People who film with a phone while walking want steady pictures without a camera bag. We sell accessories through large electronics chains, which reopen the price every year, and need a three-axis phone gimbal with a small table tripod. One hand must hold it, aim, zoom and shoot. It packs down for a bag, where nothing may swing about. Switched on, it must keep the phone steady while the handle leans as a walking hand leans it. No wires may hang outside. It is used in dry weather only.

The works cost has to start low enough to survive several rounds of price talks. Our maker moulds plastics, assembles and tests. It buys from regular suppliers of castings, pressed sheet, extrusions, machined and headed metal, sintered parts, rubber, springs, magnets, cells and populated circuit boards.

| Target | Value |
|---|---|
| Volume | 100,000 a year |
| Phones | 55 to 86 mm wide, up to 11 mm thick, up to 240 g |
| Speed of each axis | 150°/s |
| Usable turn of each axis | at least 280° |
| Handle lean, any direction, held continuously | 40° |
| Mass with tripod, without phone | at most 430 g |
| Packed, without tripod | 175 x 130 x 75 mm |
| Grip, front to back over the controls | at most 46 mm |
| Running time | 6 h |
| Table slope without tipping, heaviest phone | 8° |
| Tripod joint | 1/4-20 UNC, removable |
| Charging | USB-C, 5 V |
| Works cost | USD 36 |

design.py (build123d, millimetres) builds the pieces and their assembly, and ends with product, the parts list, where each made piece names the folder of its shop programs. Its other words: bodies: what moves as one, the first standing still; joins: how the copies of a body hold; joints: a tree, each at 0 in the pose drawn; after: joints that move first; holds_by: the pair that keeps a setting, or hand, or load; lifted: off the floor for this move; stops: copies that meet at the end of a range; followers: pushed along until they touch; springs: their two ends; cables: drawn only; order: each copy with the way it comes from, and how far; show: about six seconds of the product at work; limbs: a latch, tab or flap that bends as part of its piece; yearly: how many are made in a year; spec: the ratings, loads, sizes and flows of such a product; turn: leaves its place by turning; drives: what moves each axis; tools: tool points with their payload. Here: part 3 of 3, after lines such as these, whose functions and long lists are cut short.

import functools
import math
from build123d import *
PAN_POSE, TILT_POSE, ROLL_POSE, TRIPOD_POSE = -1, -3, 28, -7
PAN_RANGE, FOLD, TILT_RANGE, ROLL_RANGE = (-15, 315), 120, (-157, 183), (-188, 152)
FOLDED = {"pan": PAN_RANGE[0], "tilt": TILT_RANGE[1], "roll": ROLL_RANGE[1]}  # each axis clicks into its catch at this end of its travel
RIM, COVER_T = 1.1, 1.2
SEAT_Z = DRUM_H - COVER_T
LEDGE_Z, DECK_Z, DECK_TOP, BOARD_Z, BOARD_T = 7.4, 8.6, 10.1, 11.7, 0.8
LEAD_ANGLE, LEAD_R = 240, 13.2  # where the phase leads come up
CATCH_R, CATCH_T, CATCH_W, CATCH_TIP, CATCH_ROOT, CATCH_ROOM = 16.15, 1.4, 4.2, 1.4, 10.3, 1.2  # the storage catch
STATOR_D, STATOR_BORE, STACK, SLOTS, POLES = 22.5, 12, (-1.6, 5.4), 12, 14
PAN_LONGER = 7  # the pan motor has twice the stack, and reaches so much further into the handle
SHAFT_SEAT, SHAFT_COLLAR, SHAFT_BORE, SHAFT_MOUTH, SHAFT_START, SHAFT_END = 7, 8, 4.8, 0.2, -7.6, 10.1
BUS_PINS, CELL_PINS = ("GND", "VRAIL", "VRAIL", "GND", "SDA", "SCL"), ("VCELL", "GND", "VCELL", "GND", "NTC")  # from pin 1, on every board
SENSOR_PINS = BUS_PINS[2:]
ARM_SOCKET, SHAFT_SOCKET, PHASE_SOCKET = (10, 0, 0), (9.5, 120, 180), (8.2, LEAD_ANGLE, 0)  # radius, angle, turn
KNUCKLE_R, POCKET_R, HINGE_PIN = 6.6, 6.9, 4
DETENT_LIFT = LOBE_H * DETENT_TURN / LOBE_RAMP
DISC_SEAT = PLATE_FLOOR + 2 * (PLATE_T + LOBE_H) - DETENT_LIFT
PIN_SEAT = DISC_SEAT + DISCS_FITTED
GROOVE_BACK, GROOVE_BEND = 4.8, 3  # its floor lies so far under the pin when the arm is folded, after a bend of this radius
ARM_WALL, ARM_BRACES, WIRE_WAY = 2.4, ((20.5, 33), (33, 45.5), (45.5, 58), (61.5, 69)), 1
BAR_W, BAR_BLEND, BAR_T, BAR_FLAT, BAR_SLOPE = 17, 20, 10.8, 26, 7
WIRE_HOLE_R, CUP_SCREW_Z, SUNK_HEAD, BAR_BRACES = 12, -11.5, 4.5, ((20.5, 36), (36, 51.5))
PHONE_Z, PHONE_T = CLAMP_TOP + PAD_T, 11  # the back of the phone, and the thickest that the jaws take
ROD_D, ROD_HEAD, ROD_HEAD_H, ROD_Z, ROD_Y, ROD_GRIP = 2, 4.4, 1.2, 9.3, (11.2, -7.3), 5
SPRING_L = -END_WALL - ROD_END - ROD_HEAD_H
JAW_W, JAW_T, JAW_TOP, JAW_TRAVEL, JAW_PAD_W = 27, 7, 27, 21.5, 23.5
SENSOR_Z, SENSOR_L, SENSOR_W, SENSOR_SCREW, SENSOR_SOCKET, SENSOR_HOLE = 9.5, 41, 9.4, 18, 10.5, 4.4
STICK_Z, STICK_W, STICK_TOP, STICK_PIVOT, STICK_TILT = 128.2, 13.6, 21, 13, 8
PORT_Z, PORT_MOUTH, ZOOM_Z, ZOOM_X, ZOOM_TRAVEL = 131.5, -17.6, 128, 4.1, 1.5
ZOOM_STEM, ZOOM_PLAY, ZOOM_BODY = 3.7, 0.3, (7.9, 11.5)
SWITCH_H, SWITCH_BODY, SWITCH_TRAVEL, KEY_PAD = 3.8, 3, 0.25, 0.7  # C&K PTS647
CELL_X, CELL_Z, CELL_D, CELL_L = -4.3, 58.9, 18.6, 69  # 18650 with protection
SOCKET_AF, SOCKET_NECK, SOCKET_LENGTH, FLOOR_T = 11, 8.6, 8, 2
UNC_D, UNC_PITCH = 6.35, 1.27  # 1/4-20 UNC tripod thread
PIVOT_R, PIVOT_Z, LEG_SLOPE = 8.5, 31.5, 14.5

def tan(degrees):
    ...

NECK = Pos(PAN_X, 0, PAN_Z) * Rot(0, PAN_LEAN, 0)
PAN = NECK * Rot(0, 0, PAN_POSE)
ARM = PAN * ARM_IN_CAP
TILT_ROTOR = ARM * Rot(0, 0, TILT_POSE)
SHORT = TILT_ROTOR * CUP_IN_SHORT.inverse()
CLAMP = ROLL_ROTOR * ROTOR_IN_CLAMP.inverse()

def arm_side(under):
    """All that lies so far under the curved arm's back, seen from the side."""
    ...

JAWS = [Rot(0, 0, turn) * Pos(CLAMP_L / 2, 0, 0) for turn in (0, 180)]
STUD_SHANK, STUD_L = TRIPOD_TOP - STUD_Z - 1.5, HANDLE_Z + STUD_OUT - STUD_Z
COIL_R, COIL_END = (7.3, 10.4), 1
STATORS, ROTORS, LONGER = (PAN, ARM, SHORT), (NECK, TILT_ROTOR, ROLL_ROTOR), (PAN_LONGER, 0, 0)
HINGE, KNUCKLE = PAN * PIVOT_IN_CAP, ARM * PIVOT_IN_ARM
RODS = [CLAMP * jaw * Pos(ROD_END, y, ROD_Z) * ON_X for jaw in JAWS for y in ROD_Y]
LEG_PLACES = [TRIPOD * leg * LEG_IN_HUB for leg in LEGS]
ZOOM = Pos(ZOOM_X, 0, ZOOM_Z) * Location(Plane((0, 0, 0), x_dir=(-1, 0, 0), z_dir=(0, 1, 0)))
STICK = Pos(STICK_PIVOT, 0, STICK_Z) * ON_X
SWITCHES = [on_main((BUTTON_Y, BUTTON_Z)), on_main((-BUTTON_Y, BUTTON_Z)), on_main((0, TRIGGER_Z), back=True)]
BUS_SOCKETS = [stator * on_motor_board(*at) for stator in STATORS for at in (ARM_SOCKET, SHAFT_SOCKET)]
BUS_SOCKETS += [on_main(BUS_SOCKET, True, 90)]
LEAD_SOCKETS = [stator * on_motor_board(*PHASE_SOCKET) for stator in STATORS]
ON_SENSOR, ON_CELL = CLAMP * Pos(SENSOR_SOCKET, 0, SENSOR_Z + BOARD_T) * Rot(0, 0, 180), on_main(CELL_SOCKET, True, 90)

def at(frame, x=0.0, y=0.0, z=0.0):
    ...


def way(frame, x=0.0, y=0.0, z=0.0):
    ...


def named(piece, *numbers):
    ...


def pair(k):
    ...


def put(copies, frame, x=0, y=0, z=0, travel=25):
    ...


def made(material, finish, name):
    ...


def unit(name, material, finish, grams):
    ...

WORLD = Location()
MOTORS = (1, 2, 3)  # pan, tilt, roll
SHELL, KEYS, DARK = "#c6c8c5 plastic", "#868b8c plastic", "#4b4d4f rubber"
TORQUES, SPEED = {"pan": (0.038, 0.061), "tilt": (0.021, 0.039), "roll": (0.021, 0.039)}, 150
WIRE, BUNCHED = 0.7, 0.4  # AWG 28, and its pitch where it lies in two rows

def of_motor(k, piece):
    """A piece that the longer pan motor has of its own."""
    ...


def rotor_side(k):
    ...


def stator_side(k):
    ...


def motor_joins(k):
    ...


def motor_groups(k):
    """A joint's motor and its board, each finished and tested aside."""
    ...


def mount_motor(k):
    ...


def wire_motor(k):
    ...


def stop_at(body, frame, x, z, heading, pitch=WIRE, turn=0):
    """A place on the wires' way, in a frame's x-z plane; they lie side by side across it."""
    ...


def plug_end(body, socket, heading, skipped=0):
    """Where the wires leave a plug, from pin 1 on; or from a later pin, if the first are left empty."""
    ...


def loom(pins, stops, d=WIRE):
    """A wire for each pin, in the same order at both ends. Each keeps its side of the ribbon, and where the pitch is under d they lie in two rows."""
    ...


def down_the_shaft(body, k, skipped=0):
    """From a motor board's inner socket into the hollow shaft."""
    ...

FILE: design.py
def under_cover(x):
    """On the curved arm's braces."""
    side = arm_side(COVER_T + WIRE_WAY / 2)
    edge, spot = max(((edge, spot) for edge in side.edges() for spot in edge.find_intersection_points(Axis((x, 0, 0), (0, 1, 0)))), key=lambda hit: hit[1].Y)
    along = edge.tangent_at(spot)
    return stop_at("arm", ARM, x, spot.Y, 180 + math.degrees(math.atan(along.Y / along.X)))


def over_bar(x):
    """On the short arm's braces."""
    slope = BAR_SLOPE if x > BAR_FLAT else 0
    return stop_at("short arm", SHORT, x, SEAT_Z - WIRE_WAY / 2 + (x - BAR_FLAT) * tan(slope), 180 + slope)


PAN_LOOM = [*down_the_shaft("cap", 1), stop_at("handle", NECK, 0.6, SHAFT_START - PAN_LONGER + 0.9, -90, BUNCHED), plug_end("handle", BUS_SOCKETS[6], 180)]
FOLD_LOOM = [
    plug_end("cap", BUS_SOCKETS[0], 0),
    stop_at("cap", PAN, 18.7, 13.5, 0),
    stop_at("cap", PAN, 21, 11.2, -90),
    stop_at("cap", PAN, 21, 6.8, -90),
    stop_at("cap", PAN, 23.2, 4.6, 0),  # the slack that folding takes up
    stop_at("cap", PAN, 25.4, 6.8, 90),
    stop_at("cap", PAN, 25.4, 11.2, 90),
    stop_at("cap", PAN, 27.7, 13.5, 0),
    stop_at("cap", PAN, 33, 12.4, 0, BUNCHED),
    stop_at("cap", HINGE, 0, -(GROOVE_BACK + POCKET_R) / 2, 0, BUNCHED),
    stop_at("arm", KNUCKLE, 1.2, 4.9, 166, BUNCHED),
    stop_at("arm", KNUCKLE, -5, 6.6, 152, BUNCHED),
    *[under_cover(x) for x in (71, 58, 45, 32, 21)],
    plug_end("arm", BUS_SOCKETS[2], 180),
]
TILT_LOOM = [
    *down_the_shaft("arm", 2),
    stop_at("arm", ARM, 0, 2, -90, BUNCHED, SHAFT_SOCKET[1] / 2),  # the ribbon turns over in the shaft
    stop_at("short arm", TILT_ROTOR, 0, SHAFT_START + 1.2, -90, BUNCHED),
    stop_at("short arm", TILT_ROTOR, 2.6, -9, 0, BUNCHED),
    stop_at("short arm", TILT_ROTOR, WIRE_HOLE_R - 2.6, -8.8, 0, BUNCHED),
    stop_at("short arm", TILT_ROTOR, WIRE_HOLE_R, -11.4, -90, BUNCHED),
    *[over_bar(x) for x in (51, 36, 21)],
    plug_end("short arm", BUS_SOCKETS[4], 180),
]
ROLL_LOOM = [
    *down_the_shaft("short arm", 3, len(BUS_PINS) - len(SENSOR_PINS)),
    stop_at("clamp", CLAMP, 0, SENSOR_Z - 0.6, 90, BUNCHED),
    stop_at("clamp", CLAMP, 2.5, SENSOR_Z + BOARD_T + 1.05, 0),
    plug_end("clamp", ON_SENSOR, 180),
]
CELL_LOOM = [
    stop_at("handle", Pos(CELL_X, 0, CELL_Z + CELL_L), 5.5, 0, 90, turn=-65),
    stop_at("handle", Pos(CELL_X, 0, CELL_Z + CELL_L), 8, 2.5, 0, turn=-65),
    stop_at("handle", Pos(CELL_X, 0, CELL_Z + CELL_L), 10.5, 0, -90, turn=-65),
    plug_end("handle", ON_CELL, 180),
]


def phase_loom(body, k):
    frame = STATORS[k - 1] * Rot(0, 0, LEAD_ANGLE)
    return [stop_at(body, frame, COIL_R[1], STACK[1] + 0.9, 20, 0.7), stop_at(body, frame, LEAD_R, DECK_Z + 0.4, 90, 0.9), stop_at(body, frame, LEAD_R - 0.2, BOARD_Z - 0.6, 90, 1.1), plug_end(body, LEAD_SOCKETS[k - 1], 180)]


MADE = {
    "Tripod hub": ("PA6-GF30", SHELL),
    "Hub cap": ("PA6-GF30", SHELL),
    "Tripod leg": ("PA6-GF30", SHELL),
    "Tripod stud": ("cold-heading steel C10C", "nickel"),
    "Tripod washer": ("rubber EPDM", "black rubber"),
    "Tripod socket": ("brass C360", "brass"),
    "Front shell": ("PA6-GF30", SHELL),
    "Rear cover": ("PA6-GF30", SHELL),
    "Pan base": ("PA6-GF30", "black plastic"),
    "Main board": ("FR4", "green"),
    "Light guide": ("PC", "clear"),
    "Button": ("ABS", KEYS),
    "Trigger": ("ABS", KEYS),
    "Joystick cap": ("ABS", KEYS),
    "Zoom slider": ("ABS", KEYS),
    "Rotor hub": ("aluminium A380", "aluminium"),
    "Motor base": ("aluminium A380", "aluminium"),
    "Pan motor base": ("aluminium A380", "aluminium"),
    "Motor shaft": ("alloy steel 42CrMo4", "blackened steel"),
    "Pan shaft": ("alloy steel 42CrMo4", "blackened steel"),
    "Motor board": ("FR4", "green"),
    "Pan cap": ("PA6-GF30", SHELL),
    "Pan lid": ("PC-ABS", SHELL),
    "Hinge trim": ("ABS", "chrome"),
    "Hinge pin": ("cold-heading steel C10C", "nickel"),
    "Detent plate": ("sintered steel", "steel"),
    "Curved arm": ("PA6-GF30", SHELL),
    "Arm cover": ("PC-ABS", SHELL),
    "Short arm": ("PA6-GF30", SHELL),
    "Short cover": ("PC-ABS", SHELL),
    "Clamp body": ("PA6-GF30", SHELL),
    "Sensor board": ("FR4", "green"),
    "Back plate": ("PA6-GF30", SHELL),
    "Back pad": ("rubber EPDM", DARK),
    "Jaw": ("PC-ABS", SHELL),
    "Jaw pad": ("rubber EPDM", DARK),
    "Clamp rod": ("bolt steel 23MnB4", "nickel"),
    "Clamp spring": ("spring steel", "steel"),
}
PIECES = {name: made(*look, name) for name, look in MADE.items()}
PIECES["Tripod stud"]["threads"] = [{"male": True, "d": UNC_D, "pitch": UNC_PITCH, "from": [0, 0, STUD_L], "to": [0, 0, STUD_SHANK + 0.2]}]
PIECES["Tripod socket"]["threads"] = [{"male": False, "d": UNC_D, "pitch": UNC_PITCH, "from": [0, 0, 0], "to": [0, 0, SOCKET_LENGTH]}]
MOTOR, PAN_MOTOR = [f"frameless brushless gimbal motor {size}, 12 slots, 14 poles, 2.25 ohms, 3.7 V 1.3 A" for size in (2207, 2214)]
BEARING, SWITCH = "flanged ball bearing MF106ZZ 6 x 10 x 3", "tactile switch PTS647, 4.5 x 4.5 x 3.8, 2.5 N, 12 V 50 mA"
JOYSTICK, ZOOM_SWITCH = "two-axis thumb joystick 13 x 13, 10 k, sprung to centre", "two-way slide switch, sprung to centre, 12 V 50 mA"
PIECES |= {
    "Foot": {"bought": "FOOT 6x1.5"},
    "Shell screw": {"bought": "TAPPING 2.2x13"},
    "Board screw": {"bought": "TAPPING 1.7x5"},
    "Plate screw": {"bought": "TAPPING 1.7x5"},
    "Hub screw": {"bought": "ISO7045 M2x4"},
    "Cup screw": {"bought": "ISO10642 M2x8"},
    "Motor screw": {"bought": "ISO7045 M1.6x5"},
    "Hinge nut": {"bought": "ISO4032 M3"},
    "Leg damper": unit("polyurethane washer 6 x 2 x 1.2, 85 Shore A", "rubber", DARK, 0.04),
    "Disc spring": unit("stack of four disc springs 10 x 4.2 x 0.4, 2.8 high, 190 N at 1.9", "spring steel", "blackened steel", 0.8),
    "Leg pin": unit("hardened dowel pin ISO 8734 2 x 16", "steel", "steel", 0.39),
    "Wave washer": unit("wave washer 6.1 x 7.6 x 0.15, 0.8 high, 12 N at 0.4", "spring steel", "steel", 0.02),
    "Circlip": unit("circlip DIN 471 6 x 0.7", "spring steel", "blackened steel", 0.1),
    "Bearing inner ring": unit(BEARING, "steel", "steel", 0.25),
    "Bearing outer ring": unit(BEARING, "steel", "steel", 0.55),
    "Stator": unit(MOTOR, "copper", "copper", 14.5),
    "Magnet ring": unit(MOTOR, "steel", "blackened steel", 10.8),
    "Pan stator": unit(PAN_MOTOR, "copper", "copper", 27),
    "Pan magnet ring": unit(PAN_MOTOR, "steel", "blackened steel", 19),
    "Encoder magnet": unit("ring magnet 12 x 6 x 1, diametral, NdFeB", "steel", "nickel", 0.63),
    "Cell": unit("lithium-ion cell 18650, 3.7 V 2200 mAh, 18.6 x 69 with protection circuit for 5 A, thermistor and leads", "steel", "#2a6fc9 plastic", 46),
    "Cell pad": unit("self-adhesive foam pad 20 x 6 x 1.5", "foam", "black foam", 0.03),
    "End pad": unit("self-adhesive foam pad 6 x 5.5 x 2", "foam", "black foam", 0.01),
    "Key pad": unit("self-adhesive foam dot 2.5 x 1", "foam", "black foam", 0.01),
    "USB socket": unit("USB-C socket, 6 pins, 5 V 3 A", "steel", "nickel", 0.7),
    "Switch": unit(SWITCH, "plastic", "nickel", 0.1),
    "Switch plunger": unit(SWITCH, "plastic", "black plastic", 0.01),
    "Joystick": unit(JOYSTICK, "plastic", "black plastic", 2),
    "Joystick stick": unit(JOYSTICK, "plastic", "black plastic", 0.2),
    "Zoom switch": unit(ZOOM_SWITCH, "plastic", "nickel", 0.25),
    "Zoom lever": unit(ZOOM_SWITCH, "plastic", "black plastic", 0.02),
}
for use, ways in (("Bus", len(BUS_PINS)), ("Cell", len(CELL_PINS)), ("Sensor", len(SENSOR_PINS)), ("Lead", 3)):
    PIECES[f"{use} socket"] = unit(f"Molex Pico-EZmate header 78171, {ways} ways, 2 A each", "plastic", "black plastic", round(0.015 * ways, 3))
    PIECES[f"{use} plug"] = unit(f"Molex Pico-EZmate plug 78172, {ways} ways, 2 A each", "plastic", "white plastic", round(0.012 * ways, 3))

JAW_WAYS = [CLAMP * place for place in JAWS]
AT_WORK = {"pan": 90 - PAN_POSE, "tilt": 90 - TILT_POSE, "roll": -ROLL_POSE}
KEYS_MOVING = (("right button", "Button-1"), ("left button", "Button-2"), ("trigger", "Trigger-1"))
CATCHES = (("pan catch", "Pan cap-1", "Pan base-1"), ("tilt catch", "Curved arm-1", "Short arm-1"), ("roll catch", "Short arm-1", "Clamp body-1"))
CATCH_BOX = [[CATCH_R - 0.2, -CATCH_W / 2 - 0.2, CATCH_TIP - 0.1], [CATCH_R + CATCH_T + 0.2, CATCH_W / 2 + 0.2, CATCH_ROOT - 0.1]]

product = {
    "name": "One three-axis phone gimbal",
    "yearly": 100000,
    "pieces": PIECES,
    "bodies": {
        "handle": ["Front shell-1", *rotor_side(1)],
        "cap": ["Pan cap-1", "Pan lid-1", "Hinge pin-1", "Hinge nut-1", "Disc spring-1", *named("Hinge trim", 1, 2), *stator_side(1)],
        "arm": ["Curved arm-1", "Arm cover-1", "Detent plate-1", *stator_side(2)],
        "detent": ["Detent plate-2"],
        "short arm": ["Short arm-1", "Short cover-1", *rotor_side(2), *stator_side(3)],
        "clamp": ["Clamp body-1", "Back plate-1", "Back pad-1", "Sensor board-1", "Sensor socket-1", "Sensor plug-1", *named("Plate screw", 1, 2), *named("Clamp spring", 1, 2, 3, 4), *rotor_side(3)],
        **{f"jaw {k}": [f"Jaw-{k}", f"Jaw pad-{k}", *named("Clamp rod", *pair(k))] for k in (1, 2)},
        **{f"leg {k}": [f"Tripod leg-{k}", f"Foot-{k}", *named("Leg damper", *pair(k))] for k in (1, 2, 3)},
        **{name: [copy, f"Key pad-{k}", f"Switch plunger-{k}"] for k, (name, copy) in enumerate(KEYS_MOVING, 1)},
        "stick": ["Joystick stick-1", "Joystick cap-1"],
        "zoom": ["Zoom lever-1", "Zoom slider-1"],
    },

    "joins": [
        # Motor shafts, clamp rods and stud hold by knurls, whose crests stand 0.1 to 0.15 over the drawn seats
        *[join for k in MOTORS for join in motor_joins(k)],
        # The plugs click into their sockets, and come out with a fingernail
        *[[f"{use} plug-{k + 1}", f"{use} socket-{k + 1}", "press"] for use, count in (("Bus", 7), ("Lead", 3), ("Cell", 1), ("Sensor", 1)) for k in range(count)],
        *[[copy, "Main board-1", "solder"] for copy in ("USB socket-1", "Joystick-1", "Zoom switch-1", "Bus socket-7", "Cell socket-1", *named("Switch", 1, 2, 3))],
        ["Sensor socket-1", "Sensor board-1", "solder"],
        ["Cell pad-1", "Main board-1", "glue"],
        ["End pad-1", "Cell-1", "glue"],
        ["Detent plate-1", "Curved arm-1", "press"],
        *[[f"Key pad-{k}", copy, "glue"] for k, (_, copy) in enumerate(KEYS_MOVING, 1)],
        ["Light guide-1", "Front shell-1", "glue"],
        ["Joystick cap-1", "Joystick stick-1", "press"],
        ["Zoom slider-1", "Zoom lever-1", "press"],
        # Each arm cover also has two pegs in crush holes at its far end
        ["Pan lid-1", "Pan cap-1", "snap"],
        ["Arm cover-1", "Curved arm-1", "snap"],
        ["Short cover-1", "Short arm-1", "snap"],
        # Trims and back pad lie on double-sided tape, and peel off the screws that they hide
        *[[f"Hinge trim-{k}", "Pan cap-1", "glue"] for k in (1, 2)],
        ["Back pad-1", "Back plate-1", "glue"],
        *[[f"Jaw pad-{k}", f"Jaw-{k}", "glue"] for k in (1, 2)],
        *[[f"Clamp rod-{n}", f"Jaw-{k}", "press"] for k in (1, 2) for n in pair(k)],
        ["Tripod stud-1", "Tripod hub-1", "press"],
        ["Tripod washer-1", "Tripod hub-1", "glue"],
        # The cap under the stud's head is what holds the leg pins in their tight grooves
        *[[f"Leg pin-{k}", "Tripod hub-1", "press"] for k in (1, 2, 3)],
        *[[f"Foot-{k}", f"Tripod leg-{k}", "glue"] for k in (1, 2, 3)],
    ],
    "joints": [
        {"name": "pan", "type": "hinge", "on": "handle", "moves": "cap", "at": at(PAN), "axis": way(PAN, z=1), "range": PAN_RANGE},
        {"name": "fold", "type": "hinge", "on": "cap", "moves": "arm", "at": at(HINGE), "axis": way(HINGE, y=-1), "range": [0, FOLD], "after": FOLDED, "holds_by": ["Detent plate-2", "Detent plate-1"]},
        {"name": "tilt", "type": "hinge", "on": "arm", "moves": "short arm", "at": at(ARM), "axis": way(ARM, z=1), "range": TILT_RANGE},
        {"name": "roll", "type": "hinge", "on": "short arm", "moves": "clamp", "at": at(SHORT), "axis": way(SHORT, z=1), "range": ROLL_RANGE},
        {"name": "detent", "type": "slide", "on": "cap", "moves": "detent", "at": at(HINGE, y=DISC_SEAT), "axis": way(HINGE, y=1), "range": [0, DETENT_LIFT + 0.05]},
        *[{"name": f"jaw {k}", "type": "slide", "on": "clamp", "moves": f"jaw {k}", "at": at(place, z=ROD_Z), "axis": way(place, x=1), "range": [0, JAW_TRAVEL]} for k, place in enumerate(JAW_WAYS, 1)],
        *[{"name": f"leg {k}", "type": "hinge", "on": "handle", "moves": f"leg {k}", "at": at(place), "axis": way(place, y=1), "range": [0, 90 - LEG_SLOPE], "lifted": True, "holds_by": [f"Leg damper-{2 * k}", "Tripod hub-1"]} for k, place in enumerate(LEG_PLACES, 1)],
        # Keys, stick and slider keep no setting: their switches spring them back. The stick's turn is only its play
        *[{"name": name, "type": "slide", "on": "handle", "moves": name, "at": at(place, z=SWITCH_H), "axis": way(place, z=-1), "range": [0, SWITCH_TRAVEL], "holds_by": [f"Switch-{k}", f"Switch plunger-{k}"]} for k, ((name, _), place) in enumerate(zip(KEYS_MOVING, SWITCHES), 1)],
        {"name": "stick", "type": "ball", "on": "handle", "moves": "stick", "at": at(STICK), "axis": [1, 0, 0], "range": {"tilt": [-STICK_TILT, STICK_TILT], "lean": [-STICK_TILT, STICK_TILT], "turn": [-3, 3]}, "holds_by": ["Joystick-1", "Joystick stick-1"]},
        {"name": "zoom", "type": "slide", "on": "handle", "moves": "zoom", "at": at(ZOOM, z=ZOOM_BODY[1]), "axis": [0, 0, 1], "range": [-ZOOM_TRAVEL, ZOOM_TRAVEL], "holds_by": ["Zoom switch-1", "Zoom lever-1"]},
    ],
    "drives": [{"joint": joint, "by": [of_motor(k, "Stator"), of_motor(k, "Magnet ring")], "rated": rated, "peak": peak, "speed": SPEED, "brake": False} for k, (joint, (rated, peak)) in enumerate(TORQUES.items(), 1)],
    # With a centred phone, weight asks at most 47 mN m of pan (its axis level; the rating holds it up to 54 degrees off plumb) and 14 of tilt.
    "tools": [{"on": "Back pad-1", "at": at(CLAMP, z=PHONE_Z + 4), "payload_kg": 0.24}],
    "stops": [
        *[{"joint": "pan", "at": end, "between": ["Pan cap-1", "Pan base-1"]} for end in PAN_RANGE],
        *[{"joint": "tilt", "at": end, "between": ["Short arm-1", "Curved arm-1"]} for end in TILT_RANGE],
        *[{"joint": "roll", "at": end, "between": ["Clamp body-1", "Short arm-1"]} for end in ROLL_RANGE],
        *[{"joint": "fold", "at": end, "between": ["Curved arm-1", "Pan cap-1"]} for end in (0, FOLD)],
        *[{"joint": f"jaw {k}", "at": end, "between": [copy, "Clamp body-1"]} for k in (1, 2) for end, copy in ((0, f"Jaw-{k}"), (JAW_TRAVEL, f"Clamp rod-{2 * k}"))],
        *[{"joint": f"leg {k}", "at": 0, "between": [f"Tripod leg-{k}", "Tripod hub-1"]} for k in (1, 2, 3)],
    ],
    "limbs": [{"name": name, "of": drum, "box": CATCH_BOX, "at": at(frame, CATCH_R + CATCH_T / 2, z=CATCH_ROOT), "axis": way(frame, y=-1), "range": [0, 3.6]} for (name, drum, _), frame in zip(CATCHES, STATORS)],
    "followers": [
        {"joint": "detent", "between": ["Detent plate-2", "Detent plate-1"], "toward": -1},
        *[{"joint": name, "between": [name, rotor], "toward": -1} for name, _, rotor in CATCHES],
    ],
    "springs": [
        {"copy": "Disc spring-1", "from": ["detent", at(HINGE, y=DISC_SEAT)], "to": ["cap", at(HINGE, y=PIN_SEAT)]},
        *[{"copy": f"Clamp spring-{n}", "from": ["clamp", at(place, z=ROD_HEAD_H + SPRING_L)], "to": [f"jaw {(n + 1) // 2}", at(place, z=ROD_HEAD_H)]} for n, place in enumerate(RODS, 1)],
    ],
    # Rails
    #   5 V, 1 A: USB-C socket to the charger on the main board.
    #   Cell, 3.7 V, 3 A: protected 18650, by two plus leads, two minus leads and its thermistor's to the main board.
    #   Motor rail, 3.7 V, 3 A: the cell through a switch transistor and a 3.5 A resettable fuse on the main board; two red and two black wires of the pan, fold and tilt looms, which with their plugs bear 4 A.
    #   The controller holds the sum of the three shunts to 3 A, so any two motors have their peak together.
    #   3 V (3.3 V on the motor boards), under 30 mA: a regulator on each board, for its controller, radio and sensors.
    #   Switched 3 V, 4 mA: a port pin of the main controller, for the joystick and the bus pull-ups. Switched off, the gimbal draws about 10 microamperes.
    # Drives and sensors
    #   Pan, tilt and roll motor: a three-phase bridge for 1.3 A rms on the joint's own board, by three phase leads. The board's controller reads a shunt and a thermistor, and holds the motor to its rating.
    #   Joint angles: two Hall sensors on each motor board, over the encoder magnet; no cable.
    #   Inertial sensor: on the clamp's board, by the roll loom. Yellow and blue of every loom are the I2C bus.
    #   Joystick, buttons, trigger, zoom switch and lamps: on the main board. When the left button is held, the controller opens the motor rail.
    #   There are no brakes and no fan. The controller keeps each axis 15 degrees short of the end where its storage catch is.
    "cables": [
        *[wire for stops in (PAN_LOOM, FOLD_LOOM, TILT_LOOM) for wire in loom(BUS_PINS, stops)],
        *loom(SENSOR_PINS, ROLL_LOOM),
        *[wire for k, body in enumerate(("cap", "arm", "short arm"), 1) for wire in loom("UVW", phase_loom(body, k), 0.5)],
        *loom(CELL_PINS, CELL_LOOM),
    ],
    # The looms come finished and tested. Each is dropped through its motor's shaft, plug first and edgewise, before that motor is screwed into its link.
    "order": [
        *[group for k in MOTORS for group in motor_groups(k)],
        {"group": "main board", "steps": [
            {"put": ["Main board-1"]},
            *[put([f"Switch-{k}", f"Switch plunger-{k}"], place, z=1) for k, place in enumerate(SWITCHES, 1)],
            put(["Joystick-1", "Joystick stick-1"], WORLD, x=1),
            put(["Zoom switch-1", "Zoom lever-1"], WORLD, x=-1),
            put(["USB socket-1", "Bus socket-7", "Cell socket-1", "Cell pad-1"], WORLD, x=-1),
        ]},
        {"group": "sensor board", "steps": [{"put": ["Sensor board-1"]}, put("Sensor socket-1", CLAMP, z=1)]},
        *[{"group": f"jaw {k}", "steps": [
            {"put": named("Clamp rod", *pair(k))},
            put(named("Clamp spring", *pair(k)), place, x=1, travel=55),
            put(f"Jaw-{k}", place, x=1),
            put(f"Jaw pad-{k}", place, x=-1),
        ]} for k, place in enumerate(JAW_WAYS, 1)],
        {"group": "clamp", "steps": [
            {"put": ["Clamp body-1"]},
            *mount_motor(3),
            *[put(step, CLAMP, z=1) for step in ("@sensor board", "Sensor plug-1", "@jaw 1", "@jaw 2", "Back plate-1", named("Plate screw", 1, 2), "Back pad-1")],
        ]},
        {"group": "short arm", "steps": [{"put": ["Short arm-1"]}, *mount_motor(2), put("@clamp", SHORT, z=-1), *wire_motor(3), put("Short cover-1", SHORT, z=1)]},
        {"group": "curved arm", "steps": [{"put": ["Curved arm-1"]}, put("Detent plate-1", HINGE, y=1)]},
        {"group": "cell", "steps": [{"put": ["Cell-1"]}, put("End pad-1", WORLD, z=1)]},
        {"group": "pan base", "steps": [{"put": ["Pan base-1"]}, *mount_motor(1)]},
        {"group": "rear cover", "steps": [{"put": ["Rear cover-1"]}, put("Trigger-1", WORLD, x=1), put("Key pad-3", WORLD, x=1)]},
        *[{"group": f"leg {k}", "steps": [
            {"put": [f"Tripod leg-{k}"]},
            *[put(f"Leg damper-{n}", place, y=side) for n, side in zip(pair(k), (-1, 1))],
            put(f"Leg pin-{k}", place, y=-1),
            put(f"Foot-{k}", WORLD, z=-1),
        ]} for k, place in enumerate(LEG_PLACES, 1)],
        {"group": "tripod", "steps": [
            {"put": ["Tripod hub-1"]},
            *[put(step, WORLD, z=-1) for step in ("@leg 1", "@leg 2", "@leg 3", "Hub cap-1", "Tripod stud-1")],
            put("Tripod washer-1", WORLD, z=1),
        ]},
        {"put": ["Front shell-1"]},
        put(["Button-1", "Button-2", "Light guide-1", "Tripod socket-1"], WORLD, x=-1, travel=30),
        put(named("Key pad", 1, 2), WORLD, x=-1),
        {"put": ["@main board"], "path": [[0, 1.5, 0], [-35, 0, 0]]},
        put(named("Board screw", 1, 2), WORLD, x=-1),
        put("@pan base", WORLD, x=-1, travel=35),
        put(["Bus plug-7", "Cell plug-1"], WORLD, x=-1),
        put("@cell", WORLD, x=-1),
        put("@rear cover", WORLD, x=-1, travel=35),
        put(named("Shell screw", 1, 2, 3), WORLD, x=-1, travel=35),
        put("Joystick cap-1", WORLD, x=1),
        put("Zoom slider-1", WORLD, y=1),
        put("Pan cap-1", PAN, z=1),
        *wire_motor(1),
        put("@curved arm", PAN, z=1),
        put("Hinge nut-1", HINGE, y=-1),
        *[put(step, HINGE, y=1) for step in ("Detent plate-2", "Disc spring-1", "Hinge pin-1")],
        put("@short arm", ARM, z=-1),
        *wire_motor(2),
        put("Arm cover-1", ARM, z=1),
        put("Pan lid-1", PAN, z=1, travel=15),
        put("Hinge trim-1", HINGE, y=-1),
        put("Hinge trim-2", HINGE, y=1),
        put("@tripod", WORLD, z=-1),
    ],
    "show": [
        {"move": {"jaw 1": 11, "jaw 2": 11}, "seconds": 0.6},
        {"move": AT_WORK, "seconds": 1.2},
        {"move": {"pan": 10, "tilt": AT_WORK["tilt"] + 25}, "seconds": 0.9},
        {"move": {"pan": 180, "tilt": AT_WORK["tilt"] - 25}, "seconds": 1.4},
        {"move": {**AT_WORK, "roll": AT_WORK["roll"] + 90}, "seconds": 0.9},
        {"move": {"pan": 0, "tilt": 0, "roll": 0, "jaw 1": 0, "jaw 2": 0}, "seconds": 1.2},
    ],
    "spec": {"grams": 350 + 40, "volts": 3.7, "watts": 1.3, "run_hours": 6, "mates": [["Tripod socket-1", "1/4-20"]]},
}
